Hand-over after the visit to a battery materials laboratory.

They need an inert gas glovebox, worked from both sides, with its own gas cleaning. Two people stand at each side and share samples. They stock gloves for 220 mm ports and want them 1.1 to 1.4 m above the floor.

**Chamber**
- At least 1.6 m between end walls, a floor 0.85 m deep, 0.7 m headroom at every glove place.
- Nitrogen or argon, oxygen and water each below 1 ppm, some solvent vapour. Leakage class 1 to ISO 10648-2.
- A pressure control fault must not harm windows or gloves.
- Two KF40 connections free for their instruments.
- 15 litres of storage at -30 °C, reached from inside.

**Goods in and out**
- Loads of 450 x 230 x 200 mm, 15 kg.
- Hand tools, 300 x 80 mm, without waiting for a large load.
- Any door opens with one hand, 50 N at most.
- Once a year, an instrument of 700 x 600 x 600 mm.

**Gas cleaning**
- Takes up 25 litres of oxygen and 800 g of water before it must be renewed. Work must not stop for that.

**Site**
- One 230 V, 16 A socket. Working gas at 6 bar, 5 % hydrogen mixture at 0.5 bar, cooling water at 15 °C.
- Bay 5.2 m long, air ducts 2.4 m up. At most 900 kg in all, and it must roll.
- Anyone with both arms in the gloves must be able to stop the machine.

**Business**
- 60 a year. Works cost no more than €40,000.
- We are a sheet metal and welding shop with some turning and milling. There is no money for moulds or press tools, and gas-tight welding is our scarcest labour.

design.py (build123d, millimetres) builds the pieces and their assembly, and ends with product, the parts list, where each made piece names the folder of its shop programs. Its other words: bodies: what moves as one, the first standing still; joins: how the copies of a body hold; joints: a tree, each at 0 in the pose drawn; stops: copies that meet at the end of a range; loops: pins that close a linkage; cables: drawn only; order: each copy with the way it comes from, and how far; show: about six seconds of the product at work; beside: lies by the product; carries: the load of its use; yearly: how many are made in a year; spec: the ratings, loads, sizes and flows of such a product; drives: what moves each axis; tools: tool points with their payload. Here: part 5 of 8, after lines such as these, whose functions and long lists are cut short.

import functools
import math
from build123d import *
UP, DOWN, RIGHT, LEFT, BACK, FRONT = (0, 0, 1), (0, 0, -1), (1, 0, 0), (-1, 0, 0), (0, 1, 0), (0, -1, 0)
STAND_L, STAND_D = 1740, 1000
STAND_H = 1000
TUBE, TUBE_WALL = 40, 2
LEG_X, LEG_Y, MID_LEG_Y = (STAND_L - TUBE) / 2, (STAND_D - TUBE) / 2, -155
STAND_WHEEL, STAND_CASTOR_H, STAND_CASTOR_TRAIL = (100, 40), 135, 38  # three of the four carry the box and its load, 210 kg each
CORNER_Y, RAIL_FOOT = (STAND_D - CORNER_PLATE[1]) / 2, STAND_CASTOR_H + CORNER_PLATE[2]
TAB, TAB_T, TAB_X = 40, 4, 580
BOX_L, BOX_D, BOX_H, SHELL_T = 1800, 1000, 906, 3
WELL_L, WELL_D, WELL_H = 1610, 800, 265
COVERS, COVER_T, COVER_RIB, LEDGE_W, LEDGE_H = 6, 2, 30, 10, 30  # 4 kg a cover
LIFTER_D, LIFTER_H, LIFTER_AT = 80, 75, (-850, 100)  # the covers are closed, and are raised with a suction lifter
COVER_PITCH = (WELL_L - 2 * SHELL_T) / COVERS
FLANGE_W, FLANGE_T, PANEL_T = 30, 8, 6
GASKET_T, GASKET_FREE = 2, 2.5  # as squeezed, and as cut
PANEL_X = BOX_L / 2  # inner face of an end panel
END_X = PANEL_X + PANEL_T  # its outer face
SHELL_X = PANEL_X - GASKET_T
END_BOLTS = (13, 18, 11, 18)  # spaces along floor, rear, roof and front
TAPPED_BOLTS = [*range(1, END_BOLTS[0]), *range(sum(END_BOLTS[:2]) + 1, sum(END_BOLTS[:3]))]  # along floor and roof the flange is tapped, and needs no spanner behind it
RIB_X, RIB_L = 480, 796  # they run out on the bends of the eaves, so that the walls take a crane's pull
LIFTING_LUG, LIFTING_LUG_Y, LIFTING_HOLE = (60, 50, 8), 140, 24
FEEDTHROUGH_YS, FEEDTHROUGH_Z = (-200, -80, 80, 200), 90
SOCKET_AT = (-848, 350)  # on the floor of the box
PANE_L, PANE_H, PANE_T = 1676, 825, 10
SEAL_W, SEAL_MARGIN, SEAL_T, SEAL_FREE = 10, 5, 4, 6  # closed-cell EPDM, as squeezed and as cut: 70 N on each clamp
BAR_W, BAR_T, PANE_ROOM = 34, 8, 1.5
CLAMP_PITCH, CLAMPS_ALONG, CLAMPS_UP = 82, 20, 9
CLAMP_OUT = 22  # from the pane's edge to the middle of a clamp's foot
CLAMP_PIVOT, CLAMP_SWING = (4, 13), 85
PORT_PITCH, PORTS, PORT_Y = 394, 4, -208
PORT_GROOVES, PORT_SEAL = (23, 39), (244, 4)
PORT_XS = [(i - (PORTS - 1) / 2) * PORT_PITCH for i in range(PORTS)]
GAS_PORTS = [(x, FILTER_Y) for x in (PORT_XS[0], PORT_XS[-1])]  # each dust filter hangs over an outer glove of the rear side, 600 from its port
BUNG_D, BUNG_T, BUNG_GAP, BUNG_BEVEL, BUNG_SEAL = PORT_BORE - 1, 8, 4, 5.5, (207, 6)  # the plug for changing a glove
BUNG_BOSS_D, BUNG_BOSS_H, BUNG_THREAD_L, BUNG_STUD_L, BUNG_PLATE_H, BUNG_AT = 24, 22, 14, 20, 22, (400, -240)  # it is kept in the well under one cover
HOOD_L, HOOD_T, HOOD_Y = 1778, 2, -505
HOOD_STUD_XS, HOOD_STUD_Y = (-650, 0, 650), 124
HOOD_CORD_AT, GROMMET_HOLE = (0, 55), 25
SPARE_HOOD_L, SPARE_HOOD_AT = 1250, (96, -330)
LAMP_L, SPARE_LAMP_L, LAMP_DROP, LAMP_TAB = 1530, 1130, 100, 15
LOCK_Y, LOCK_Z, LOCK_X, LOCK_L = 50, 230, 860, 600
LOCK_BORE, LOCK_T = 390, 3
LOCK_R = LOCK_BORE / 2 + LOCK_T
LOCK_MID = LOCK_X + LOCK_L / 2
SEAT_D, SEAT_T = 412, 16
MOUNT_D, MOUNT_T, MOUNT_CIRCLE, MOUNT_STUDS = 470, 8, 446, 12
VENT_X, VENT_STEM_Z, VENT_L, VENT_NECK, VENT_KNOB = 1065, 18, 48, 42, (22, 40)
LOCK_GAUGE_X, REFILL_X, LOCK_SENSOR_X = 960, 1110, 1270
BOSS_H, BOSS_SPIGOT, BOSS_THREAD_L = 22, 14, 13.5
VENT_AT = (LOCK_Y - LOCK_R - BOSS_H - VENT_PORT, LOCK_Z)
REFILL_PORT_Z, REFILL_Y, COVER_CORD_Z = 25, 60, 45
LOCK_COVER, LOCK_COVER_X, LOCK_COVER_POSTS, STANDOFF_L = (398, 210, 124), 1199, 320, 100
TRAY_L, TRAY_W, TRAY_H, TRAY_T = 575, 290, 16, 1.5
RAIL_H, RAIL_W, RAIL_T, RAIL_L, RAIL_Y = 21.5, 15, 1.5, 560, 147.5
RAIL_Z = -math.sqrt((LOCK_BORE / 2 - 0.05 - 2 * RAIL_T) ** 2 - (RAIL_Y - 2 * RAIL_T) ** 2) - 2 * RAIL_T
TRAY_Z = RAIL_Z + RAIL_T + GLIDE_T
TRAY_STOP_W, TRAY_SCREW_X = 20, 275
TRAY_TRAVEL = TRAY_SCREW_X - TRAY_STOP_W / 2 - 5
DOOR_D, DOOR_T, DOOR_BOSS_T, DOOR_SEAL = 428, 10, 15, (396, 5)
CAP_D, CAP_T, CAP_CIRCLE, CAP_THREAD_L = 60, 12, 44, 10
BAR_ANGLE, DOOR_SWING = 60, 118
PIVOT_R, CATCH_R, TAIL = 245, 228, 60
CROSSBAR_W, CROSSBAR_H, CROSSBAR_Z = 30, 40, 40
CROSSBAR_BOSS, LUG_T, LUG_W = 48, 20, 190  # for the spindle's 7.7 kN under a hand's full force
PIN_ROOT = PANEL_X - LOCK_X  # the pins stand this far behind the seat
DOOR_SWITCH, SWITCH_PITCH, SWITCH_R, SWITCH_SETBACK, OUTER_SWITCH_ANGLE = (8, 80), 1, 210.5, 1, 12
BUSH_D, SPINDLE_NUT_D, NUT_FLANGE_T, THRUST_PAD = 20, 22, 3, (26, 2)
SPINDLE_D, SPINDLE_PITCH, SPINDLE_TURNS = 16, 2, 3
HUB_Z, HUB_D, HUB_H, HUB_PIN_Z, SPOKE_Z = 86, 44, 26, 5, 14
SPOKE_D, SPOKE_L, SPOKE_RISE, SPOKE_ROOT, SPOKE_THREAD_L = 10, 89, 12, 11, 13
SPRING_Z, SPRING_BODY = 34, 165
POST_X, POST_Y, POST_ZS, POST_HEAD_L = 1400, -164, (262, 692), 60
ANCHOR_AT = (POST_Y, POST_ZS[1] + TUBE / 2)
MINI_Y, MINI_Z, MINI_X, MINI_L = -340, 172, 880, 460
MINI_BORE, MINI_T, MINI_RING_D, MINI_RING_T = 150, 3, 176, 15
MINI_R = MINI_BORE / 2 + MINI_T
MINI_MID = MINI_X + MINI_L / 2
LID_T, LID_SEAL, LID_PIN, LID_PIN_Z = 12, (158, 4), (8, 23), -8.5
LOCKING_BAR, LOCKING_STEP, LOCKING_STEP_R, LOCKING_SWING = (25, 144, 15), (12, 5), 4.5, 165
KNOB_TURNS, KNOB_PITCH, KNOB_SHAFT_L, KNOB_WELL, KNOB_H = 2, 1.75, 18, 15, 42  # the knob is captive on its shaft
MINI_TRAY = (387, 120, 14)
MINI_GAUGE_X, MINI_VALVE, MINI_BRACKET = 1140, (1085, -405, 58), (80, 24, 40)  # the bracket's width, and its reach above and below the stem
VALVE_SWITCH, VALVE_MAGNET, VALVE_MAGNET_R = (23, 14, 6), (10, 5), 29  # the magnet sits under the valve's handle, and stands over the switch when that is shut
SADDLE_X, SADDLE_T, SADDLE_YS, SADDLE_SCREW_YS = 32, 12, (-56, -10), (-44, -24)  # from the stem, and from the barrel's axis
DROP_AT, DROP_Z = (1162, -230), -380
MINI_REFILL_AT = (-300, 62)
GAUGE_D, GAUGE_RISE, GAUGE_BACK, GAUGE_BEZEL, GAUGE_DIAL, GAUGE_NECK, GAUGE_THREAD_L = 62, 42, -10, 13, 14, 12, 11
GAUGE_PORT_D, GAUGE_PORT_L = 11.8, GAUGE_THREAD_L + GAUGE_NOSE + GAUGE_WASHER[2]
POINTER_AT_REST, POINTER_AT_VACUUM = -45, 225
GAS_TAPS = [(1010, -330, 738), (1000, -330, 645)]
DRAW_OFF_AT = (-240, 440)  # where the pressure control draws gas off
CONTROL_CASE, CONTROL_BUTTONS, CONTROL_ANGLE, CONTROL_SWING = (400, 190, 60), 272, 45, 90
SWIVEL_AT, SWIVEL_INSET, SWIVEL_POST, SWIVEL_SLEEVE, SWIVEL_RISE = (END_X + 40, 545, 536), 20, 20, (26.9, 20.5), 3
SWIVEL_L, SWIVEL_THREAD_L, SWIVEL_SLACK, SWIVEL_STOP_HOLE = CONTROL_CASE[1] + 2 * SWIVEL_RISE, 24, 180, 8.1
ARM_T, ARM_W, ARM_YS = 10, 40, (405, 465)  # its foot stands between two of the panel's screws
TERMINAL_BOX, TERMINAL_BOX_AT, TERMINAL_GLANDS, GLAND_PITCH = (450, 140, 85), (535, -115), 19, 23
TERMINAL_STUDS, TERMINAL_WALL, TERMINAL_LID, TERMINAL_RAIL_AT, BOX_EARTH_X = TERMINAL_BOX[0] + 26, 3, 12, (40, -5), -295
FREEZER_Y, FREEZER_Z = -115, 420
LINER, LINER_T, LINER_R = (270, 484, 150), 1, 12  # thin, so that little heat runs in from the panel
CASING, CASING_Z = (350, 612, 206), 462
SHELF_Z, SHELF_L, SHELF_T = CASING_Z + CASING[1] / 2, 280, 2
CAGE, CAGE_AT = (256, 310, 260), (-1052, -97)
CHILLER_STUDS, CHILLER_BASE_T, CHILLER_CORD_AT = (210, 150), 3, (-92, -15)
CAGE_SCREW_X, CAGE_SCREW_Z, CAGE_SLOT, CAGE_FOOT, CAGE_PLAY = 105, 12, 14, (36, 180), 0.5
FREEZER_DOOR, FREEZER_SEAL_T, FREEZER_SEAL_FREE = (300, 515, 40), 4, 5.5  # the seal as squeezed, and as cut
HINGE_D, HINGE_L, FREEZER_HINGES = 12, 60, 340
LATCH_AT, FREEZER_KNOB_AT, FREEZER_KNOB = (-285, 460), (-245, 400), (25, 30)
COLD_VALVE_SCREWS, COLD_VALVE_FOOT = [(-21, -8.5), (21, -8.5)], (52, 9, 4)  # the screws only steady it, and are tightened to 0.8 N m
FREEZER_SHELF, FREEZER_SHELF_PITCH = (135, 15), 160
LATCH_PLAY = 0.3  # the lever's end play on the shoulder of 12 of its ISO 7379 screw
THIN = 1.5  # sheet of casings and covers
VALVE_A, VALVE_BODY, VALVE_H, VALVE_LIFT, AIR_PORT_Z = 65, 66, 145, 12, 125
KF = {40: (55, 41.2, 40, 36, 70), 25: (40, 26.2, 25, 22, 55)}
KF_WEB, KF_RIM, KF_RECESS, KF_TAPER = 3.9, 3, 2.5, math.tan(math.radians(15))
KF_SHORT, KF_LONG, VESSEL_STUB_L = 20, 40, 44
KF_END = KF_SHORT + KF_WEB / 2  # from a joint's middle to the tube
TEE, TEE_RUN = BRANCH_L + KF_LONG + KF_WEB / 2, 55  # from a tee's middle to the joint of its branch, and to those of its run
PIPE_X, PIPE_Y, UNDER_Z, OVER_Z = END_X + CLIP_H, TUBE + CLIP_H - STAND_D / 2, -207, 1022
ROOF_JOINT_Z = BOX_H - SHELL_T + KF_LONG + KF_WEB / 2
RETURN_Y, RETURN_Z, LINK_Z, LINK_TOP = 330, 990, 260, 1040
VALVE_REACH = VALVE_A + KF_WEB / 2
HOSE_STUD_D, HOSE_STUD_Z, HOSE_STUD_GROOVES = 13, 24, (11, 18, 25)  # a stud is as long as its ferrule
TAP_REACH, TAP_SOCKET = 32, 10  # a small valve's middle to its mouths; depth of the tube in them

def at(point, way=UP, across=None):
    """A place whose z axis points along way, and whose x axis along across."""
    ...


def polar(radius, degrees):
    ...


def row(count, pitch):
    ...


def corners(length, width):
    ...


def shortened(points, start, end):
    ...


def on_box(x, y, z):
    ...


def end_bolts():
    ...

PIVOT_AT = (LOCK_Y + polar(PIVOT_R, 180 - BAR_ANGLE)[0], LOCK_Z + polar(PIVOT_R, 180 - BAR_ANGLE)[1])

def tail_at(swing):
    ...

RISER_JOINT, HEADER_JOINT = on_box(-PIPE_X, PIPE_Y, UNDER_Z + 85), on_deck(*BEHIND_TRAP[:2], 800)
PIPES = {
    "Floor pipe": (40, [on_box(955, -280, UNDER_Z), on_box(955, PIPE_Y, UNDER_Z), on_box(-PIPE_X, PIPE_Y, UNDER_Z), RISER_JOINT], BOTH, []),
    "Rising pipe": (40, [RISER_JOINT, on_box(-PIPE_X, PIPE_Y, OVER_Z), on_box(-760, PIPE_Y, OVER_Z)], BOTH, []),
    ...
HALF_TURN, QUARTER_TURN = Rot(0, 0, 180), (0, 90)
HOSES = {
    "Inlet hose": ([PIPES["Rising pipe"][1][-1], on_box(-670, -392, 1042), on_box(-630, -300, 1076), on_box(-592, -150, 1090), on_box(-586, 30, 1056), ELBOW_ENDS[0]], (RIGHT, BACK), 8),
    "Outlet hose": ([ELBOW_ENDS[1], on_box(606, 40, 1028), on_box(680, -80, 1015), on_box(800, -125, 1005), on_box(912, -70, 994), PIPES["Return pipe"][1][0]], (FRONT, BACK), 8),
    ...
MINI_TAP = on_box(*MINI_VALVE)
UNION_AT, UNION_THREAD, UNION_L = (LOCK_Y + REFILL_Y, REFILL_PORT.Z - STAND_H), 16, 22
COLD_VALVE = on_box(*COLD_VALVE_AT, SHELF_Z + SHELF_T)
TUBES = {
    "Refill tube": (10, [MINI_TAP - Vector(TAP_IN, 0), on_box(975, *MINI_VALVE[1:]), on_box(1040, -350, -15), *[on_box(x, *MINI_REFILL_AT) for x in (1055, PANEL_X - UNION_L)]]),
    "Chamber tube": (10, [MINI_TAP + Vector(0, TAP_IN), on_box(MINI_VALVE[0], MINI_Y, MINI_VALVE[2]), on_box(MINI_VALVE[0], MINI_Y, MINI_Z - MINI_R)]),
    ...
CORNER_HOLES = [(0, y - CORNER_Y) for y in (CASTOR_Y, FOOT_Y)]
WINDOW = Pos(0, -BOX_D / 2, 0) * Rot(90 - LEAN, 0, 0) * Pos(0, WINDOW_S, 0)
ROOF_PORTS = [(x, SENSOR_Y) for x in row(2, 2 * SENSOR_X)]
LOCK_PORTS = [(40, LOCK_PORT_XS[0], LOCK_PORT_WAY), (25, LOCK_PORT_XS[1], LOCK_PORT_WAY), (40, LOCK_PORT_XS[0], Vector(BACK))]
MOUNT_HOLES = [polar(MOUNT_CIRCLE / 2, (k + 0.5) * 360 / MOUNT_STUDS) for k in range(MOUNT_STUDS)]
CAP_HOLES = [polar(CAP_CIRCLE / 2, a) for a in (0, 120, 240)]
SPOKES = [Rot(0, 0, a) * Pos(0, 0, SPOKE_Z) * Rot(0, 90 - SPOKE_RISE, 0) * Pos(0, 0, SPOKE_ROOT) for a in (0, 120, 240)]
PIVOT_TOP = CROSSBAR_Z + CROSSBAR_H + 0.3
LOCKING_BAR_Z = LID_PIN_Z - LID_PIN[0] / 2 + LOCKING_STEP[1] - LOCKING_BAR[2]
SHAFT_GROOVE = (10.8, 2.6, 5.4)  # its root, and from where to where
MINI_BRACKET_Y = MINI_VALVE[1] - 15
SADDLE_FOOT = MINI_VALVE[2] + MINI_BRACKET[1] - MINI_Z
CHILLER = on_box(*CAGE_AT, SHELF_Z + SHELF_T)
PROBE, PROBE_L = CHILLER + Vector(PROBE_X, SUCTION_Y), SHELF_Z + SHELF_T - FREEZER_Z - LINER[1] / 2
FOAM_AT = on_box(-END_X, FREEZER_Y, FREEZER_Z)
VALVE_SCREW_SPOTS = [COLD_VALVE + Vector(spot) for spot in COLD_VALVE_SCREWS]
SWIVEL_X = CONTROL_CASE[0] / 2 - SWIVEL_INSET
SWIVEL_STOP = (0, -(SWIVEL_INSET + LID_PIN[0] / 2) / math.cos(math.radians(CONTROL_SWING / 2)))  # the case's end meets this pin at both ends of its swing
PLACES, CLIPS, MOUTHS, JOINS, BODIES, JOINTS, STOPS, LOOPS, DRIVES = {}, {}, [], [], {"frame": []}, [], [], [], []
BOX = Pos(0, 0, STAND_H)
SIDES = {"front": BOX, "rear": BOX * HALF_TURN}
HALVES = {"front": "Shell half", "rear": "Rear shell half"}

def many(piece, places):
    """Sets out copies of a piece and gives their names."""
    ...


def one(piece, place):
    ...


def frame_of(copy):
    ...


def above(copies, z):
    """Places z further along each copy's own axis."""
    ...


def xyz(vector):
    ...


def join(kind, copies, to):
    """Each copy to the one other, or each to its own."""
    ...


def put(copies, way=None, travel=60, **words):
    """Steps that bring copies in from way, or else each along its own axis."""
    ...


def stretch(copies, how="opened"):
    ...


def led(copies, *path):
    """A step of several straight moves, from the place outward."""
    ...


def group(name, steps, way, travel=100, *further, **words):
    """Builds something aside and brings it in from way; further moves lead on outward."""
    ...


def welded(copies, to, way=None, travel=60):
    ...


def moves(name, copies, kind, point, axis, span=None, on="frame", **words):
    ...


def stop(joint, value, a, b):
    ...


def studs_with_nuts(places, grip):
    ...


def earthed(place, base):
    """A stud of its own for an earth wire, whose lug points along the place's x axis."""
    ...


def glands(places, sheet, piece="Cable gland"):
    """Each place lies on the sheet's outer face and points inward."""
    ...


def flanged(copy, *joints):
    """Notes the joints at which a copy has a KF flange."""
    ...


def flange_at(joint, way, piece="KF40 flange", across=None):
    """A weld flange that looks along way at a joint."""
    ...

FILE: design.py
def kf(joints, steps, size=40):
    """Rings, then the steps, then clamps. A joint is its middle, the side that the steps come from, the side of the wing nut and, where room is tight, the clamp's way out."""
    steps = put(many(f"KF{size} ring", [at(*joint[:3]) for joint in joints]), travel=15) + steps
    for middle, way, nut, *further in joints:
        clamp, jaw = (one(f"KF{size} {piece}", at(middle, way, nut)) for piece in ("clamp", "clamp jaw"))
        join("clamp", [copy for point, copy in MOUTHS if (point - middle).length < 1], clamp)
        aside = frame_of(jaw).y_dir * KF[size][4] / 2
        steps += led(jaw, aside, *further) + led(clamp, -aside, *further)
    return steps


def capped(joint, piece="KF40 blank", size=40, travel=20):
    cap = flanged(one(piece, at(*joint[:3]) * Pos(0, 0, KF_WEB / 2)), joint[0])
    return kf([joint], put(cap, travel=travel), size)


def clipped(nipple, piece, place):
    clip = one(piece, place)
    join("clamp", clip, nipple)
    return put(clip, travel=30)


def nozzle(joint, size):
    piece = f"KF{size} hose nozzle"
    return capped(joint, piece, size) + clipped(f"{piece}-1", "Nozzle clip", at(*joint) * Pos(0, 0, 20))


def clip_feet(name, places, to):
    """Steps that weld on the clips that are to hold a pipe."""
    CLIPS[name] = many("Pipe clip", places)
    return welded(CLIPS[name], to, -frame_of(CLIPS[name][0]).x_dir)


def strapped(name, *further):
    """Steps that close a pipe's clips; further moves lead the straps on outward."""
    straps = many("Pipe clip strap", above(CLIPS[name], 0))
    join("clamp", CLIPS[name] + straps, f"{name}-1")
    away = -frame_of(straps[0]).x_dir
    return led(straps, away * 40, *further) if further else put(straps, away)


def tied(name, place, to=()):
    """Steps that close a clip round a pipe; its foot meets that of a neighbour's clip."""
    CLIPS[name] = many("Pipe clip", [place])
    return welded(CLIPS[name], to, Plane(place).x_dir) + strapped(name)


def spool(name, place=Location()):
    """A pipe, and the steps that weld its flanges on."""
    size, points, ends, _ = PIPES[name]
    tube = one(name, place * Pos(shortened(points, *ends)[0]))
    spots = [(place * Pos(p)).position for p in points]
    flanges = [flange_at(spots[k], (spots[k] - spots[n]).normalized(), f"KF{size} flange") for (k, n), end in zip(((0, 1), (-1, -2)), ends) if end == KF_END]
    return tube, put(tube) + welded(flanges, tube)


def branched(name, run):
    """The steps that weld a pipe with a flanged branch; run is the pipe's way there."""
    (tube, steps), (tee, way, _) = spool(name), PIPES[name][3][0]
    branch = one("Branch", at(tee, way, run))
    return steps + welded(branch, tube) + welded(flange_at(tee + Vector(way) * TEE, way, "KF40 stub"), branch)


def hose(name, nuts):
    points, ways, _ = HOSES[name]
    return kf([(points[0], ways[0], nuts[0]), (points[-1], -Vector(ways[1]), nuts[1])], stretch(flanged(one(name, Pos(points[0])), points[0], points[-1]), "threaded"))


def tube_at(name):
    return one(name, Pos(TUBES[name][1][0]))


def hinges(x, y, z, apart, post, door, turn=0):
    places = [Pos(x, y, z + dz) for dz in row(2, apart)]
    pins, barrels = many("Hinge pin", [place * Rot(0, 0, turn) for place in places]), many("Hinge barrel", places)
    join("weld", pins, post)
    join("weld", barrels, door)
    return pins, barrels


def with_dial(case, middle, reading=POINTER_AT_REST):
    """A gauge's three copies; middle is the place of its round case."""
    dial = one("Gauge dial", middle * Pos(0, 0, GAUGE_DIAL))
    pointer = one("Gauge pointer", above(dial, 1)[0] * Rot(0, 0, reading))
    join("crimp", dial, case)
    join("press", pointer, dial)  # it turns with the pressure, and is drawn fast at its reading
    return [case, dial, pointer]


def gauge(place, barrel, reading=POINTER_AT_REST):
    """The steps that weld a gauge's boss in, and those that fit the gauge."""
    boss, case = one("Gauge boss", place), one("Vacuum gauge", place * Pos(0, 0, BOSS_H))
    face = place * at((0, 0, BOSS_H + GAUGE_RISE), FRONT)
    return welded(boss, barrel), put(many("Gauge washer", above(case, -GAUGE_PORT_L))) + led(with_dial(case, face, reading), (0, 0, 30), (0, -100, 0), (100, 0, 0), (0, 0, 100))


def three_way(name, place, turn=0):
    """A valve in a plate of 2, turned so far from shut: its body and stem, and the steps that fit nut and handle."""
    valve = one("Three-way valve", place)
    stem, handle = (one(f"Three-way {piece}", place * Rot(0, 0, turn)) for piece in ("stem", "handle"))
    moves(name, [stem, handle], "hinge", place.position, Plane(place).z_dir, (-90 - turn, 90 - turn), holds_by=[valve, stem])
    return valve, stem, put(one("Valve nut", place * Pos(0, 0, 17))) + put(handle)


def vent_valve(stub):
    valve = one("Vent valve", above(stub, BOSS_H)[0])
    knob = one("Vent knob", Pos(above(valve, VENT_STEM_Z)[0].position))
    moves("vent valve", knob, "hinge", frame_of(knob).origin, UP, QUARTER_TURN, holds_by=[valve, knob])
    tube, union = tube_at("Vent tube"), one("Tube union", BOX * at((PANEL_X, *VENT_AT), LEFT))
    join("crimp", [valve, union, valve], [tube, tube, stub])  # cutting rings
    return led([valve, knob], (0, -20, 0), (0, 0, 300)) + led(tube, (-300, 0, 0), (0, -500, 0)) + led(union, (-200, 0, 0), (0, -500, 0))


def angle_valve(name, place, plug):
    valve, poppet = one("Angle valve", place), one("Valve poppet", place)
    flanged(valve, *[(place * Pos(joint)).position for joint in ((0, 0, -KF_WEB / 2), (VALVE_REACH, 0, VALVE_A))])
    pilot = one("Valve pilot", at(place.position + Vector(0, 0, VALVE_H), UP, plug))
    moves(name, poppet, "slide", place.position, UP, (0, VALVE_LIFT))
    for end in (0, VALVE_LIFT):
        stop(name, end, poppet, valve)
    DRIVES.append({"joint": name, "by": [valve, poppet], "rated": 500, "peak": 600, "speed": 24, "brake": False})  # piston 40 at 6 bar, less its spring
    return [valve, poppet, pilot]


def build_stand():
    ends, faces = row(2, 2 * LEG_X), row(2, 2 * LEG_Y)
    top, low = STAND_H - TUBE / 2, RAIL_FOOT + TUBE / 2
    bases = many("Base rail", [at((x, 0, low), BACK) for x in ends])
    tie = one("Tie rail", at((0, 0, low), LEFT))
    legs = many("Leg", [Pos(x, y, (top + low) / 2) for y in (*faces, MID_LEG_Y) for x in ends])
    longs = many("Long rail", [at((0, y, top), RIGHT) for y in faces])
    sides = many("Side rail", [at((x, 0, top), BACK) for x in ends])
    tabs = many("Stand tab", [Pos(x, y, STAND_H - TAB_T) for x, y in TAB_SPOTS])
    corners_under = [Pos(x, 0, STAND_CASTOR_H) * turn * Pos(0, CORNER_Y) for turn in (HALF_TURN, Location()) for x in ends]
    plates, castors = many("Corner plate", corners_under), many("Stand castor", [place * Pos(CORNER_HOLES[0]) * Rot(0, 0, -90) for place in corners_under])
    plugs = many("Tube plug", [*[at((s * STAND_L / 2, y, top), (s, 0, 0)) for s in (-1, 1) for y in faces], *[at((x, s * STAND_D / 2, low), (0, s, 0)) for s in (-1, 1) for x in ends]])
    join("weld", bases, tie)
    join("weld", legs, [longs[0], longs[0], longs[1], longs[1], *sides])
    join("weld", sides, longs[1])
    join("press", plugs, longs * 2 + bases * 2)  # their ribs are drawn as squeezed
    return (put(tie, UP) + put(bases, UP) + welded(legs, bases * 3) + put(longs, UP) + welded(sides, longs[0], UP) + welded(tabs, longs * 2) + welded(plates, bases * 2, DOWN)
            + clip_feet("Floor pipe", [BOX * at((x, PIPE_Y, UNDER_Z), RIGHT, FRONT) for x in ends], legs[:2]) + put(plugs)
            + put(castors, DOWN) + [step for place in corners_under for step in levelling_foot(place * Pos(CORNER_HOLES[1]))]
            + group("floor pipe", spool("Floor pipe")[1], BACK, 40, (2000, 0, 0)) + strapped("Floor pipe", (0, 0, 80), (100, 0, 0), (0, -200, 0)))


def levelling_foot(hole):
    foot, nut = one("Levelling foot", hole * Pos(0, 0, -STAND_CASTOR_H)), one("Lock nut M16", at(hole.position, DOWN))
    return group(foot.lower(), put(foot) + put(nut, UP), DOWN)


TAB_SPOTS = corners(2 * TAB_X, STAND_D - 2 * TUBE - TAB)
HOOD = Pos(0, HOOD_Y, BOX_H + HOOD_T)
TERMINALS = BOX * at((TERMINAL_BOX_AT[0], WELL_D / 2, TERMINAL_BOX_AT[1]), BACK)


def roof_joint(side, port):
    return (side * Pos(*port, ROOF_JOINT_Z)).position, UP, Plane(side).y_dir


def build_shell():
    halves = [one(HALVES[name], side) for name, side in SIDES.items()]
    well = one("Well", BOX * Pos(0, 0, -WELL_H))
    well_ends = many("Well end", [side * at((WELL_L / 2 - SHELL_T, 0, SHELL_T - WELL_H), RIGHT) for side in SIDES.values()])
    flanges = many("End flange", [side * at((SHELL_X - FLANGE_T, 0, 0), RIGHT) for side in SIDES.values()])
    ribs = many("Roof rib", [BOX * at((x, 0, BOX_H + TUBE / 2), BACK) for x in row(2, 2 * RIB_X)])
    lugs = many("Lifting lug", [BOX * at((x - LIFTING_LUG[2] / 2, y, BOX_H + TUBE), RIGHT) for y in row(2, 2 * LIFTING_LUG_Y) for x in row(2, 2 * RIB_X)])
    join("weld", [well, *well_ends, *flanges, *ribs], halves[1])  # every seam of the gas wall is TIG welded along its whole length
    join("weld", well_ends, halves[0])
    steps = (put(halves[0]) + welded(halves[1], halves[0], BACK) + welded(well, halves[0], DOWN) + welded(well_ends, well, travel=150)
             + welded(flanges, halves[0]) + welded(ribs, halves[0], UP) + welded(lugs, ribs * 2, UP))
    terminal_studs, terminal_nuts = studs_with_nuts([TERMINALS * Pos(x, 0) for x in row(2, TERMINAL_STUDS)], 2)
    steps += welded(terminal_studs, well) + earthed(TERMINALS * Pos(BOX_EARTH_X, 0) * Rot(0, 0, 90), well)
    for side, half in zip(SIDES.values(), halves):
        steps += welded(many("Long clamp bar", [side * WINDOW * Rot(0, 0, a) * Pos(0, PANE_H / 2) for a in (0, 180)]), half)
        steps += welded(many("Short clamp bar", [side * WINDOW * Rot(0, 0, a) * Pos(0, PANE_L / 2) for a in (90, 270)]), half)
        steps += welded([flange_at(roof_joint(side, port)[0], UP, "KF40 stub") for port in ROOF_PORTS], half)
        steps += welded(many("Stud M6", [side * HOOD * Pos(x, HOOD_STUD_Y, -HOOD_T) for x in HOOD_STUD_XS]), half)
    steps += welded([flange_at(roof_joint(BOX, port)[0], UP, "Filter stub") for port in GAS_PORTS], halves[1])
    studs = many("Stud M8", [BOX * at(spot, DOWN) for spot in TAB_SPOTS])
    nuts = many("Nut M8", above(studs, TAB_T))
    ledges = many("Well ledge", [side * Pos(0, SHELL_T - WELL_D / 2, SHELL_T - COVER_T) for side in SIDES.values()])
    covers = many("Well cover", [BOX * at((x, 0, SHELL_T), DOWN) for x in row(COVERS, COVER_PITCH)])
    filters = many("Dust filter", [BOX * Pos(*port, BOX_H - SHELL_T) for port in GAS_PORTS])
    lifter = one("Suction lifter", BOX * Pos(*LIFTER_AT, SHELL_T))
    join("rests", lifter, halves[1])
    for ledge in ledges:
        join("rests", covers, ledge)
    return (group("shell", steps + welded(ledges, well) + welded(studs, halves * 2), UP, 300)
            + led(nuts[::2], (0, 0, -50), (0, -100, 0)) + led(nuts[1::2], (0, 0, -50), (0, 100, 0)) + build_bung(well) + put(covers, UP) + put(lifter) + put(filters, DOWN)
            + build_terminal_box() + put(terminal_nuts, travel=150))


def build_terminal_box():
    case, terminals = one("Terminal box", TERMINALS), one("Terminal row", TERMINALS * Pos(*TERMINAL_RAIL_AT, TERMINAL_WALL))
    join("snap", terminals, case)
    return put(case, travel=150) + put(terminals, travel=150) + put(one("Terminal box lid", TERMINALS * at((0, 0, TERMINAL_BOX[2]), DOWN)), BACK)


def build_bung(well):
    """Its knob draws the plate down by 4 and so spreads the ring in a port; stowed, it has no joint"""
    disc = one("Bung disc", BOX * Pos(*BUNG_AT, SHELL_T - WELL_H))
    heights = {"Bung O-ring": BUNG_T + BUNG_GAP / 2, "Bung plate": BUNG_T + BUNG_GAP, "Bung knob": BUNG_T + BUNG_GAP + BUNG_PLATE_H}
    join("rests", disc, well)
    return group("bung", put(disc) + [step for piece, z in heights.items() for step in put(many(piece, above(disc, z)))], UP, 600, (0, -600, 0))


def bolted_end(side, name, steps):
    gasket = one("End gasket", side * at((SHELL_X, 0, 0), RIGHT))
    screws = many("Screw M8x25", [side * at((END_X, y, z), RIGHT) for y, z in end_bolts()])
    out, first = Plane(side).x_dir, 0
    steps = put(gasket) + group(name, steps, out, 200)
    for count, edge in zip(END_BOLTS, (Vector(DOWN), Plane(side).y_dir, Vector(UP), -Plane(side).y_dir)):
        nuts = many("Cap nut M8", [side * at((SHELL_X - FLANGE_T, *end_bolts()[k]), LEFT) for k in range(first, first + count) if k not in TAPPED_BOLTS])
        steps += put(nuts, edge, 50) + led(screws[first:first + count], out * 30, edge * 70)
        first += count
    return steps


def build_freezer_end():
    panel = one("Left panel", BOX * at((-END_X, 0, 0), RIGHT))
    liners = many("Freezer liner", [BOX * at((-PANEL_X - (LINER[2] - LINER_T) / 2, FREEZER_Y + y, FREEZER_Z), (0, -y, 0)) for y in row(2, LINER[0])])
    liner_back = one("Liner back", BOX * at((LINER_T - PANEL_X - LINER[2], FREEZER_Y, FREEZER_Z), LEFT))
    casing = one("Freezer casing", BOX * at((-END_X - CASING[2], FREEZER_Y, SHELF_Z), RIGHT))
    floor = one("Casing floor", above(casing, THIN)[0] * at((0, THIN - CASING[1], 0), FRONT))
    shelf = one("Chiller shelf", BOX * at((-END_X, FREEZER_Y, SHELF_Z), UP, LEFT))
    ports = [(on_box(-PANEL_X - KF_LONG - KF_WEB / 2, y, FEEDTHROUGH_Z), LEFT, DOWN) for y in FEEDTHROUGH_YS]
    chiller = Pos(CHILLER)
    studs = many("Stud M6", [chiller * Pos(spot) for spot in corners(*CHILLER_STUDS)])
    nuts = many("Flange nut M6", above(studs[:2], CHILLER_BASE_T) + above(studs[2:], CHILLER_BASE_T + THIN))
    post = one("Latch post", BOX * at((-PANEL_X, *LATCH_AT), RIGHT))
    seat = BOX * at((-PANEL_X, FREEZER_Y, FREEZER_Z), RIGHT)
    depth = FREEZER_SEAL_T + FREEZER_DOOR[2]
    door = one("Freezer door", seat * at((0, 0, depth), DOWN))
    door_ends = many("Freezer door end", [above(door, THIN)[0] * turn * at((0, THIN - FREEZER_DOOR[1] / 2, 0), FRONT) for turn in (Location(), HALF_TURN)])
    back, seal = (one(piece, seat * Pos(0, 0, FREEZER_SEAL_T)) for piece in ("Freezer door back", "Freezer seal"))
    pins, barrels = hinges(*on_box(HINGE_D / 2 - PANEL_X, FREEZER_Y + (FREEZER_DOOR[0] + HINGE_D) / 2, FREEZER_Z), FREEZER_HINGES, panel, door, -90)
    lever, screw = one("Latch lever", above(post, depth)[0]), one("Shoulder screw", above(post, depth - LATCH_PLAY)[0])
    knob_stud, knob = (one(piece, BOX * at((depth - PANEL_X, *FREEZER_KNOB_AT), RIGHT)) for piece in ("Stud M6", "Freezer knob"))
    racks = many("Freezer shelf", [BOX * at((-PANEL_X - LINER[2] / 2, FREEZER_Y, FREEZER_Z + z), DOWN) for z in row(2, FREEZER_SHELF_PITCH)])
    coil, probe = tube_at("Evaporator"), one("Freezer probe", Pos(PROBE))
    foam, door_foam = one("Freezer foam", Pos(FOAM_AT)), one("Door foam", above(door, THIN)[0])
    join("glue", [seal, foam, door_foam, back, back, probe], [back, casing, door, door, door_foam, shelf])
    join("weld", [liner_back, *racks], liners[1])
    join("weld", liners, panel)  # tested for leaks before the casing goes on
    join("solder", [*liners, liner_back], coil)
    moves("freezer latch", lever, "hinge", frame_of(lever).origin, RIGHT, holds_by=[screw, lever])
    moves("freezer door", [door, *door_ends, back, door_foam, seal, *barrels, knob_stud, knob], "hinge", frame_of(pins[0]).origin, UP, (0, 109), after={"freezer latch": 90}, lifts_off=True)
    stop("freezer door", 109, door, panel)
    liner_steps = put(liners[0]) + welded(liners[1], liners[0], BACK) + welded(liner_back, liners[0]) + welded(racks, liners[0], RIGHT, 160)
    steps = (put(panel) + group("liner", liner_steps, LEFT) + put(coil, LEFT, LINER[2]) + welded(casing, panel, LEFT, 220) + welded(floor, casing) + welded(shelf, casing, UP, 100) + welded(studs, shelf)
             + welded([flange_at(*port[:2], "KF40 stub") for port in ports], panel) + welded(post, panel) + put(pins, RIGHT)
             + clip_feet("Rising pipe", [BOX * at((-PIPE_X, PIPE_Y, 895), UP, RIGHT)], panel) + stretch(foam, "poured") + put(probe, travel=130)
             + group("freezer door", put(door) + welded(door_ends, door) + put(barrels, BACK) + welded(knob_stud, door) + stretch(door_foam, "poured") + put(back, LEFT) + put(seal, LEFT), UP, 25)
             + put(knob) + put(lever) + put(screw))
    unit, valve = one("Condensing unit", chiller), one("Expansion valve", Pos(COLD_VALVE))
    liquid, charging, tap = tube_at("Liquid line"), tube_at("Charging tube"), one("Charging valve", Pos(TUBES["Charging tube"][1][-1]))
    join("solder", [liquid, liquid, charging, charging, coil, coil], [unit, valve, valve, tap, valve, unit])  # the tubes' ends are brazed with a torch
    cage = one("Chiller cage", chiller * at((0, 0, CAGE[2]), DOWN))
    end, wall = (one(piece, chiller * at((s * (CAGE[0] / 2 - THIN), 0, CAGE[2] - THIN), (s, 0, 0), (0, -s, 0))) for piece, s in (("Cage end", -1), ("Cage back", 1)))
    screws = many("Screw M6x10", [chiller * at((x, s * CAGE[1] / 2, CAGE_SCREW_Z), (0, s, 0)) for s in (-1, 1) for x in row(2, 2 * CAGE_SCREW_X)])
    socket = one("Box socket", BOX * Pos(*SOCKET_AT, SHELL_T))
    join("rests", socket, "Rear shell half-1")
    gland_steps = glands([chiller * Pos(*CHILLER_CORD_AT, -SHELF_T)], shelf)
    return (bolted_end(SIDES["rear"], "left end", steps) + gland_steps + group("chiller", put(unit) + put(wall), UP, CAGE[2] + 20) + put(nuts)
            + put(valve) + put(many("Screw M4x6", [Pos(spot) * Pos(0, 0, COLD_VALVE_FOOT[2]) for spot in VALVE_SCREW_SPOTS])) + put(liquid, UP, 80) + put(charging, LEFT) + put(tap, DOWN)
            + group("cage", put(cage) + welded(end, cage), LEFT, CAGE[0] + 20) + put(screws)
            + [step for port in ports[:-1] for step in capped(port)] + capped(ports[-1], "Power feedthrough") + led(socket, (0, 0, 200), (200, 0, 0), (0, 400, 0)))


def door_switch(seat_x, way, angle, depth, plate):
    """It is screwed in from behind, through a plate whose back lies depth behind the seat, set with a feeler, and locked."""
    y, z = polar(SWITCH_R, angle)
    behind = BOX * at((seat_x, LOCK_Y + y, LOCK_Z + z), -Vector(way))
    switch, nut = one("Door switch", behind * Pos(0, 0, SWITCH_SETBACK)), one("Switch nut", behind * Pos(0, 0, depth))
    join("glue", [switch, nut], [plate, switch])  # locking compound on the switch's thread, which a spanner still breaks
    return put(switch, travel=100) + put(nut)

def large_door(name, seat_x, way, swing, backed):
    """Gives the door's three pins, and the steps that hang it on them. It stands swung up by swing, its spindle backed off by so many turns."""
    seat = BOX * at((seat_x, LOCK_Y, LOCK_Z), way, (0, *polar(1, 180 - BAR_ANGLE)))
    pivot = on_box(seat_x, *PIVOT_AT)
    swung = Pos(pivot) * Rot(swing, 0, 0) * Pos(-pivot)
    lifted = swung * seat * Pos(0, 0, backed * SPINDLE_PITCH)
    middle = swung * at((seat * Pos(0, 0, CROSSBAR_Z + CROSSBAR_H / 2)).position, RIGHT, Plane(seat).x_dir)
    anchor, tail = (on_box(seat_x + way[0] * SPRING_Z, *spot) for spot in (ANCHOR_AT, tail_at(swing)))
    pins = [one("Pivot pin", seat * Pos(PIVOT_R, 0)), one("Catch pin", seat * Pos(-CATCH_R, 0)), one("Spring pin", at(on_box(seat_x, *ANCHOR_AT), way))]
    bar, bush = one("Crossbar", middle), one("Pivot bush", middle * Pos(PIVOT_R, 0, -CROSSBAR_H / 2))
    door, cap, seal = one("Door", lifted), one("Door cap", lifted * Pos(0, 0, DOOR_BOSS_T)), one("Door O-ring", lifted * Pos(0, 0, 0.3 * DOOR_SEAL[1]))
    lead_nut, pad = one("Spindle nut", swung * seat * Pos(0, 0, CROSSBAR_Z)), one("Thrust pad", lifted * Pos(0, 0, DOOR_BOSS_T - THRUST_PAD[1]))
    screws = many("Screw M5x20", [lifted * Pos(x, y, DOOR_BOSS_T + CAP_T) for x, y in CAP_HOLES])
    spindle, hub = one("Spindle", lifted), one("Handle hub", lifted * Pos(0, 0, HUB_Z))
    cross_pin = one("Hub pin", lifted * at((0, -20, HUB_Z + HUB_PIN_Z), BACK))
    spokes = many("Spoke", [lifted * Pos(0, 0, HUB_Z) * spoke for spoke in SPOKES])
    balls = many("Ball knob", above(spokes, SPOKE_L - SPOKE_THREAD_L))
    washer, nut = one("Washer M12", above(pins[0], PIVOT_TOP)[0]), one("Cap nut M12", above(pins[0], PIVOT_TOP + 2.5)[0])
    tube, piston = one("Spring tube", at(anchor, way, tail - anchor)), one("Spring rod", at(tail, way, anchor - tail))
    top_screw, tail_screw = many("Shoulder screw", [at(anchor, way) * Pos(0, 0, -6), at(tail, -Vector(way)) * Pos(0, 0, -6)])
    join("press", [bush, lead_nut, cross_pin, cross_pin, seal], [bar, bar, hub, spindle, door])  # the spring pin and the stretched ring are drawn as they sit
    slack = 360 * (SPINDLE_TURNS - backed)
    moves(f"{name} door", [bar, bush, lead_nut, tail_screw], "hinge", pivot, RIGHT, (-swing, DOOR_SWING - swing), holds_by=[tube, piston], **({"after": {f"{name} spindle": slack}} if slack else {}))
    moves(f"{name} spindle", [spindle, hub, cross_pin, *spokes, *balls], "screw", lifted.position, way, (-360 * backed, slack), f"{name} door", pitch=SPINDLE_PITCH,
          **({"after": {f"{name} door": -swing}} if swing else {}))
    moves(f"{name} disc", [door, cap, seal, pad, *screws], "hinge", lifted.position, way, on=f"{name} spindle")
    moves(f"{name} spring", tube, "hinge", anchor, RIGHT)
    moves(f"{name} spring rod", piston, "slide", tail, (tail - anchor).normalized(), on=f"{name} spring")
    LOOPS.append({"between": [f"{name} spring rod", f"{name} door"], "at": xyz(tail), "axis": list(RIGHT)})
    stop(f"{name} door", -swing, bar, pins[1])
    stop(f"{name} door", DOOR_SWING - swing, piston, tube)
    stop(f"{name} spindle", slack, spindle, lead_nut)
    inward = -Vector(way)
    steps = (put(bar) + put([bush, lead_nut], inward) + group(f"{name} disc", put(door) + put(seal, inward) + put(pad) + put(spindle) + put(cap, travel=120) + put(screws), inward, 120)
             + group(f"{name} handle", put(hub) + welded(spokes, hub), way) + put(cross_pin) + put(balls) + put([tube, piston], FRONT) + put(tail_screw))
    if swing:  # through the window's opening
        steps = group(f"{name} door", steps, way, 180, (0, 0, -110), (0, -1000, 0))
    else:
        steps = group(f"{name} door", steps, way, 80, turn={"at": xyz(pivot), "axis": list(RIGHT), "angle": 10})
    return pins, steps + put(washer) + put(nut) + put(top_screw)


def small_lid(name, place, *further):
    """Gives the steps that weld the seat on, and those that put the lid in."""
    seat = one("Lid seat", place)
    pins = many("Lid pin", [place * at((0, s * (MINI_RING_D / 2 - LID_PIN[1]), LID_PIN_Z), (0, s, 0)) for s in (-1, 1)])
    lid, seal = one("Lid", place), one("Lid O-ring", place * Pos(0, 0, 0.3 * LID_SEAL[1]))
    shaft, bar = one("Lid shaft", place), one("Locking bar", place * Pos(0, 0, LOCKING_BAR_Z))
    gland, knob = one("Shaft O-ring", place * Pos(0, 0, sum(SHAFT_GROOVE[1:]) / 2)), one("Star knob", place * Pos(0, 0, LID_T))
    way, slackened = Plane(place).z_dir, {f"{name} knob": 360 * KNOB_TURNS}
    screw, cap = one("Knob screw", above(knob, KNOB_SHAFT_L)[0]), one("Knob cap", above(knob, KNOB_H - 4)[0])
    join("press", seal, lid)  # the ring grips by its stretch, and is drawn as it sits
    moves(f"{name} lid", [lid, seal], "slide", place.position, way, (0, 60), comes_out=True, after={**slackened, f"{name} locking bar": 90})
    moves(f"{name} locking bar", [shaft, bar, gland, screw], "hinge", place.position, way, (0, LOCKING_SWING), f"{name} lid", holds_by=[gland, lid], after=slackened)
    moves(f"{name} knob", [knob, cap], "screw", place.position, way, (0, 360 * KNOB_TURNS), f"{name} locking bar", pitch=KNOB_PITCH)
    stop(f"{name} locking bar", 0, bar, pins[0])
    stop(f"{name} knob", 0, knob, lid)
    stop(f"{name} knob", 360 * KNOB_TURNS, knob, screw)
    steps = put(shaft) + welded(bar, shaft, -way) + stretch(gland) + put(lid) + put(seal, -way) + put(knob) + put(screw) + put(cap)
    return (group(f"{name} lid seat", put(seat) + welded(pins, seat), way), seat,
            group(f"{name} lid", steps, way, 150, *further, turn={"at": xyz(place.position), "axis": xyz(way), "angle": 90}))


SWIVEL = BOX * Pos(SWIVEL_AT)


def control_arm(panel):
    """The steps that weld on the arm and the post for the control case."""
    arm, pins = one("Control arm", SWIVEL), [one("Swivel post", SWIVEL), one("Swivel stop", SWIVEL * Pos(*SWIVEL_STOP, -ARM_T))]
    join("weld", arm, panel)
    return group("control arm", put(arm) + welded(pins, arm), RIGHT)


def build_controls():
    """The box's touch panel, stop and reset. The stop is next to the swivel, so that a blow on it doesn't turn the case."""
    _, height, depth = CONTROL_CASE
    face = SWIVEL * Rot(0, 0, CONTROL_ANGLE) * at((SWIVEL_X, depth / 2, SWIVEL_L / 2), BACK, LEFT)
    along, out = Plane(face).x_dir, Plane(face).z_dir
    case, back, screen = one("Control case", face * Rot(180, 0, 0)), one("Control back", face * Pos(0, 0, -depth)), one("Touch panel", face)
    sleeve, knob = one("Swivel sleeve", SWIVEL), one("Swivel knob", SWIVEL * Pos(0, 0, SWIVEL_L))
    steps = put(case) + welded(sleeve, case, travel=SWIVEL_L) + welded(back, case, -out) + glands([face * at((CONTROL_BUTTONS / 2, -height / 2, -depth / 2), BACK)], case)
    for piece, x in zip(("Reset button", "Stop button"), row(2, CONTROL_BUTTONS)):
        steps += led(one("Panel nut", face * at((x, 0, -THIN), DOWN)), out * -10, along * -x, out * 100) + put(one(piece, face * Pos(x, 0)))
    steps += put(screen)
    join("snap", screen, case)
    moves("swivel knob", knob, "screw", SWIVEL.position, UP, (0, 360 * math.ceil(BUNG_STUD_L / KNOB_PITCH)), pitch=KNOB_PITCH, comes_out=True)
    moves("control case", [copy for step in steps for copy in step["put"]], "hinge", SWIVEL.position, UP, (0, CONTROL_SWING), holds_by=[knob, sleeve], after={"swivel knob": SWIVEL_SLACK})
    stop("swivel knob", 0, knob, sleeve)
    for end in (0, CONTROL_SWING):
        stop("control case", end, case, "Swivel stop-1")
    return group("control case", steps, UP, SWIVEL_L + 10) + put(knob)


def build_antechamber_end():
    panel = one("Right panel", BOX * at((PANEL_X, 0, 0), RIGHT))
    lock, mini = BOX * Pos(LOCK_MID, LOCK_Y, LOCK_Z), BOX * Pos(MINI_MID, MINI_Y, MINI_Z)
    mount = BOX * at((END_X, LOCK_Y, LOCK_Z), RIGHT)
    inner_pins, inner_door = large_door("inner", LOCK_X, LEFT, DOOR_SWING, SPINDLE_TURNS)
    outer_pins, outer_door = large_door("outer", LOCK_X + LOCK_L, RIGHT, 0, 0)

    small = one("Small barrel", mini)
    lids = [small_lid("inner", mini * at((-MINI_L / 2, 0, 0), LEFT, UP), (0, -300, 0)), small_lid("outer", mini * at((MINI_L / 2, 0, 0), RIGHT, UP))]
    join("weld", [lid[1] for lid in lids], small)
    small_boss, small_gauge = gauge(BOX * Pos(MINI_GAUGE_X, MINI_Y, MINI_Z + MINI_R), small, POINTER_AT_VACUUM)
    small_tray = one("Small tray", mini * Pos(0, 0, -math.sqrt((MINI_BORE / 2 - 2 * TRAY_T) ** 2 - (MINI_TRAY[1] / 2 - 2 * TRAY_T) ** 2) - 2 * TRAY_T))
    join("rests", small_tray, small)
    studs = many("Weld screw M8", [mount * Pos(*spot, -PANEL_T) for spot in MOUNT_HOLES])
    draw_off = one("Weld union", BOX * at((PANEL_X, *DRAW_OFF_AT), RIGHT))
    feeds = [tube_at("Upper feed tube"), tube_at("Lower feed tube")]
    selector, stem, selector_steps = three_way("small antechamber valve", at(MINI_TAP, FRONT), 90)
    bracket = one("Valve bracket", BOX * Pos(MINI_VALVE[0], MINI_BRACKET_Y, MINI_VALVE[2]))
    magnet = one("Valve magnet", above("Three-way handle-1", 30 - VALVE_MAGNET[1])[0] * Pos(0, -VALVE_MAGNET_R))
    switch = one("Valve switch", at(MINI_TAP, FRONT) * Pos(0, -VALVE_MAGNET_R, 17))
    join("glue", [magnet, switch], ["Three-way handle-1", bracket])
    BODIES["small antechamber valve"].append(magnet)
    refill, chamber, drop = (tube_at(name) for name in ("Refill tube", "Chamber tube", "Drop tube"))
    refill_union = one("Tube union", BOX * at((PANEL_X, *MINI_REFILL_AT), LEFT))
    join("crimp", [refill, chamber, drop, refill], [selector] * 3 + [refill_union])  # cutting rings
    saddle = one("Valve saddle", BOX * at((MINI_VALVE[0] + SADDLE_X, MINI_Y, MINI_Z), RIGHT))
    saddle_screws = many("Screw M6x10", [above(saddle, 0)[0] * at((y, SADDLE_FOOT - 2, 0), FRONT) for y in SADDLE_SCREW_YS])
    steps = (put(panel) + welded(small, panel, RIGHT) + welded(inner_pins, panel) + welded(studs, panel, LEFT) + welded(draw_off, panel) + welded(feeds, panel, RIGHT) + small_boss + lids[0][0] + lids[1][0]
             + clip_feet("Return pipe", [BOX * at((PIPE_X, RETURN_Y, z), UP, LEFT) for z in (60, 820)], panel) + welded([saddle, chamber], small, DOWN))
    # The refill tube slides back through the panel while the valve is pushed onto the chamber's tube; its union is tightened last, from inside
    valve_steps = (put(refill, RIGHT, 200) + group("hand valve", put(bracket) + put([selector, stem], BACK) + selector_steps + put(magnet, RIGHT) + put(switch), FRONT, aside={refill: [-TAP_SOCKET - 2, 0, 0]})
                   + put(saddle_screws) + put(drop, RIGHT) + led(refill_union, (-200, 0, 0), (0, 0, 200), (0, -500, 0)))
    tail = one("Hose tail", BOX * at((*DROP_AT, DROP_Z + TAP_SOCKET), DOWN))
    sleeve = many("Hose ferrule", above(tail, HOSE_STUD_Z))
    join("crimp", [drop, *sleeve], tail)
    order = bolted_end(SIDES["front"], "right end", steps + control_arm(panel)) + valve_steps + put(tail) + put(sleeve)
    for name, spot, flow, feed in zip(("upper gas tap", "lower gas tap"), GAS_TAPS, (DOWN, RIGHT), feeds):
        tap, handle = (one(piece, BOX * at(spot, FRONT, flow)) for piece in ("Gas tap", "Gas tap handle"))
        join("crimp", tap, feed)
        moves(name, handle, "hinge", on_box(*spot), FRONT, QUARTER_TURN, holds_by=[tap, handle])
        order += put([tap, handle], flow, 15)

    barrel = one("Large barrel", lock)
    seats = many("Door seat", [lock * at((s * (LOCK_L / 2 - SEAT_T), 0, 0), (s, 0, 0)) for s in (-1, 1)])
    yoke = lock * at((LOCK_L / 2 - PIN_ROOT, 0, 0), RIGHT, (0, *polar(1, 180 - BAR_ANGLE)))
    lugs = [one("Pivot lug", yoke), one("Catch lug", yoke * HALF_TURN)]
    post, head = one("Spring post", BOX * Pos(POST_X, POST_Y, sum(POST_ZS) / 2)), one("Post head", BOX * at((POST_X - TUBE / 2, *ANCHOR_AT), RIGHT))
    gusset = one("Post gusset", BOX * at((POST_X - PANEL_T, LOCK_Y, LOCK_Z), RIGHT))
    rails = many("Tray rail", [lock * turn * Pos(0, -RAIL_Y, RAIL_Z) for turn in (Location(), HALF_TURN)])
    buffer = one("Tray stop", lock * Pos(0, 0, RAIL_Z))
    ports = [(on_box(x, LOCK_Y, LOCK_Z) + way * (LOCK_BORE / 2 + KF_WEB / 2 + (KF_LONG if size == 40 else KF_SHORT)), way, RIGHT) for size, x, way in LOCK_PORTS]
    large_boss, large_gauge = gauge(BOX * Pos(LOCK_GAUGE_X, LOCK_Y, LOCK_Z + LOCK_R) * HALF_TURN, barrel)
    cover_studs = many("Stud M6", [BOX * Pos(LOCK_COVER_X + x, LOCK_Y, LOCK_Z + LOCK_R) for x in row(2, LOCK_COVER_POSTS)])
    boss = one("Gauge boss", BOX * Pos(LOCK_SENSOR_X, LOCK_Y, LOCK_Z + LOCK_R))
    stubs = many("Valve stub", [BOX * Pos(REFILL_X, LOCK_Y, LOCK_Z + LOCK_R), BOX * at((VENT_X, LOCK_Y - LOCK_R, LOCK_Z), FRONT)])
    join("weld", rails, barrel)
    join("weld", gusset, post)
    steps = (put(barrel) + welded(one("Mounting flange", mount * Pos(0, 0, GASKET_T)), barrel, LEFT) + group("tray rails", put(buffer) + welded(rails, buffer), RIGHT, LOCK_L)
             + welded(lugs, barrel) + welded(seats, barrel) + welded(post, barrel) + welded(gusset, barrel, LEFT) + welded(head, post, UP) + welded(outer_pins, [*lugs, head])
             + welded([flange_at(*port[:2], piece) for port, piece in zip(ports, ("KF40 stub", "KF25 flange", "KF40 stub"))], barrel) + large_boss + welded([boss, *stubs, *cover_studs], barrel))
    order += put(one("Antechamber gasket", mount)) + group("large antechamber", steps, RIGHT)
    for nut, spot in zip(many("Cap nut M8", above(studs, PANEL_T + GASKET_T + MOUNT_T)), MOUNT_HOLES):
        order += led(nut, (15, 0, 0), Vector(0, *spot).normalized() * 30)

    order += door_switch(LOCK_X, LEFT, 0, PIN_ROOT + PANEL_T + GASKET_T + MOUNT_T, "Mounting flange-1")
    order += door_switch(LOCK_X + LOCK_L, RIGHT, OUTER_SWITCH_ANGLE - BAR_ANGLE, PIN_ROOT + LUG_T, lugs[1])
    sheet, glides = one("Large tray", lock * Pos(0, 0, TRAY_Z)), many("Tray glide", above(rails, RAIL_T))
    join("glue", glides, rails)
    screws = many("Screw M6x10", [lock * at((x, 0, TRAY_Z), DOWN) for x in row(2, 2 * TRAY_SCREW_X)])
    knobs = many("Tray knob", [lock * Pos(x, 0, TRAY_Z + TRAY_T) for x in row(2, 2 * TRAY_SCREW_X)])
    moves("tray", [sheet, *screws, *knobs], "slide", frame_of(sheet).origin, LEFT, (-TRAY_TRAVEL, TRAY_TRAVEL), after={"outer spindle": 360 * SPINDLE_TURNS, "outer door": DOOR_SWING})
    stop("tray", -TRAY_TRAVEL, screws[0], buffer)
    stop("tray", TRAY_TRAVEL, screws[1], buffer)
    solenoid, sensor, balance = one("Refill valve", above(stubs, BOSS_H)[0] * Rot(0, 0, -90)), one("Vacuum sensor", above(boss, BOSS_H)[0]), tube_at("Balance tube")
    cover = BOX * at((LOCK_COVER_X, LOCK_Y, LOCK_Z + LOCK_R + STANDOFF_L + THIN), DOWN)
    union = one("Tube union", BOX * at((PANEL_X, *UNION_AT), LEFT))
    join("crimp", [solenoid, union, solenoid], [balance, balance, stubs[0]])  # cutting rings
    order += vent_valve(stubs[1]) + put([solenoid, sensor]) + led(balance, (35, 0, 0), (0, 0, 70), (100, 0, 0), (0, 0, 100)) + led(union, (-200, 0, 0), (0, -800, 0))
    order += put(glides, RIGHT, LOCK_L) + put(sheet, RIGHT, LOCK_L) + put(screws, travel=20) + put(knobs)
    order += inner_door + outer_door + put(small_tray, RIGHT, MINI_L) + lids[0][2] + lids[1][2] + small_gauge + large_gauge
    order += (put(many("Standoff", above(cover_studs, 0))) + put(one("Valve cover", cover), UP, 130) + put(one("Grommet", cover * at((0, -LOCK_COVER[1] / 2, COVER_CORD_Z), BACK)), BACK, 20)
              + put(many("Screw M6x10", above(cover_studs, STANDOFF_L + THIN))) + capped(ports[0]) + capped(ports[1], "KF25 blank", 25))
    outlet = ports[2][0] + Vector(0, VALVE_REACH, -VALVE_REACH)
    return order + kf(ports[2:], put(angle_valve("evacuation valve", at(outlet, UP, FRONT) * Pos(0, 0, KF_WEB / 2), BACK), BACK)) + nozzle((outlet, DOWN, BACK), 40)


def hood_with_lamp(place, prefix, length, lamp_length):
    cover = one(f"{prefix} hood", place)
    ends = many(f"{prefix} hood end", [place * at((x - HOOD_T / 2, 0, 0), RIGHT) for x in row(2, length - HOOD_T)])
    batten = place * at((0, HOOD_T, -LAMP_DROP), BACK)
    studs, nuts = studs_with_nuts([batten * Pos(x, 0) for x in row(2, lamp_length + 2 * LAMP_TAB)], 2)
    return put(cover) + welded(ends[0], cover, -Plane(place).x_dir) + welded(ends[1], cover) + welded(studs, cover, travel=160) + put(one(f"{prefix} lamp", batten), travel=160) + put(nuts)


def build_window(name, side):
    window = side * WINDOW
    out = Plane(window).z_dir
    pane = one("Pane", window * Pos(0, 0, SEAL_T))
    ports = [window * Pos(x, PORT_Y, SEAL_T + PANE_T) for x in PORT_XS]
    sleeves = many("Port sleeve", ports)
    fitted = put(pane) + put(many("Port O-ring", above(sleeves, 0.3 * PORT_SEAL[1]))) + put(sleeves) + put(many("Port nut", [port * at((0, 0, -PANE_T), DOWN) for port in ports]))
    gasket = one("Window gasket", window)
    join("glue", gasket, f"{HALVES[name]}-1")
    steps = put(gasket) + group(f"{name} pane", fitted, out)
    for edge, angle, count, reach in (("sill", 180, CLAMPS_ALONG, PANE_H), ("head", 0, CLAMPS_ALONG, PANE_H), ("left", 90, CLAMPS_UP, PANE_L), ("right", 270, CLAMPS_UP, PANE_L)):
        places = sorted((window * Rot(0, 0, angle) * Pos(x, reach / 2 + CLAMP_OUT, BAR_T) for x in row(count, CLAMP_PITCH)), key=lambda place: round(place.position.Z))
        free = {"sill": count, "head": 0}.get(edge, count - 1)  # the others open once the hood is off
        feet, arms, grips = (many(piece, places[:free]) for piece in ("Clamp foot", "Clamp arm", "Clamp grip"))
        steps += put(feet + arms + grips + many("Hooded clamp", places[free:]))
        for k, place in enumerate(places[:free]):
            moves(f"{name} {edge} clamp {k + 1}", [arms[k], grips[k]], "hinge", (place * Pos(0, *CLAMP_PIVOT)).position, -Plane(place).x_dir, (0, CLAMP_SWING), holds_by=[feet[k], arms[k]])
    gloves = [one(("Left glove", "Right glove")[k % 2], at(port.position, UP, Plane(side).x_dir)) for k, port in enumerate(ports)]
    rings = many("Cuff ring", [port * Pos(0, 0, z) for z in PORT_GROOVES for port in ports])
    join("clamp", rings, gloves * len(PORT_GROOVES))
    steps += stretch(gloves) + stretch(rings)
    steps += group(f"{name} hood", hood_with_lamp(side * HOOD, "Window", HOOD_L, LAMP_L), -Plane(side).y_dir, 200)
    return steps + put(one("Grommet", side * HOOD * at(HOOD_CORD_AT, DOWN)), UP, 20) + put(many("Flange nut M6", [side * HOOD * Pos(x, HOOD_STUD_Y) for x in HOOD_STUD_XS]))


def build_box_pipework():
    steps = (kf([(RISER_JOINT, UP, LEFT)], group("rising pipe", spool("Rising pipe")[1], UP, 5, (-300, 0, 0))) + strapped("Rising pipe")
             + group("return pipe", spool("Return pipe")[1], RIGHT, 60, (0, 500, 0)) + strapped("Return pipe"))
    for name, (x, y) in zip(("inlet", "outlet"), GAS_PORTS):
        steps += kf([(on_box(x, y, ROOF_JOINT_Z), UP, FRONT)], group(f"roof {name}", spool("Roof elbow", Pos(x - GAS_PORTS[0][0], 0))[1], UP))
    for side, port, piece in (("front", 0, "Oxygen sensor"), ("front", 1, "Moisture sensor"), ("rear", 0, "Pressure sensor"), ("rear", 1, "Relief valve")):
        steps += capped(roof_joint(SIDES[side], ROOF_PORTS[port]), piece, travel=80)
    join("rests", ["Spare hood-1"] * 2, ["Roof rib-1", "Roof rib-2"])
    spare = hood_with_lamp(BOX * Pos(*SPARE_HOOD_AT, BOX_H + TUBE) * Rot(0, 180, 0), "Spare", SPARE_HOOD_L, SPARE_LAMP_L)
    return steps + hose("Inlet hose", (BACK, LEFT)) + hose("Outlet hose", (RIGHT, LEFT)) + group("spare hood", spare, UP)
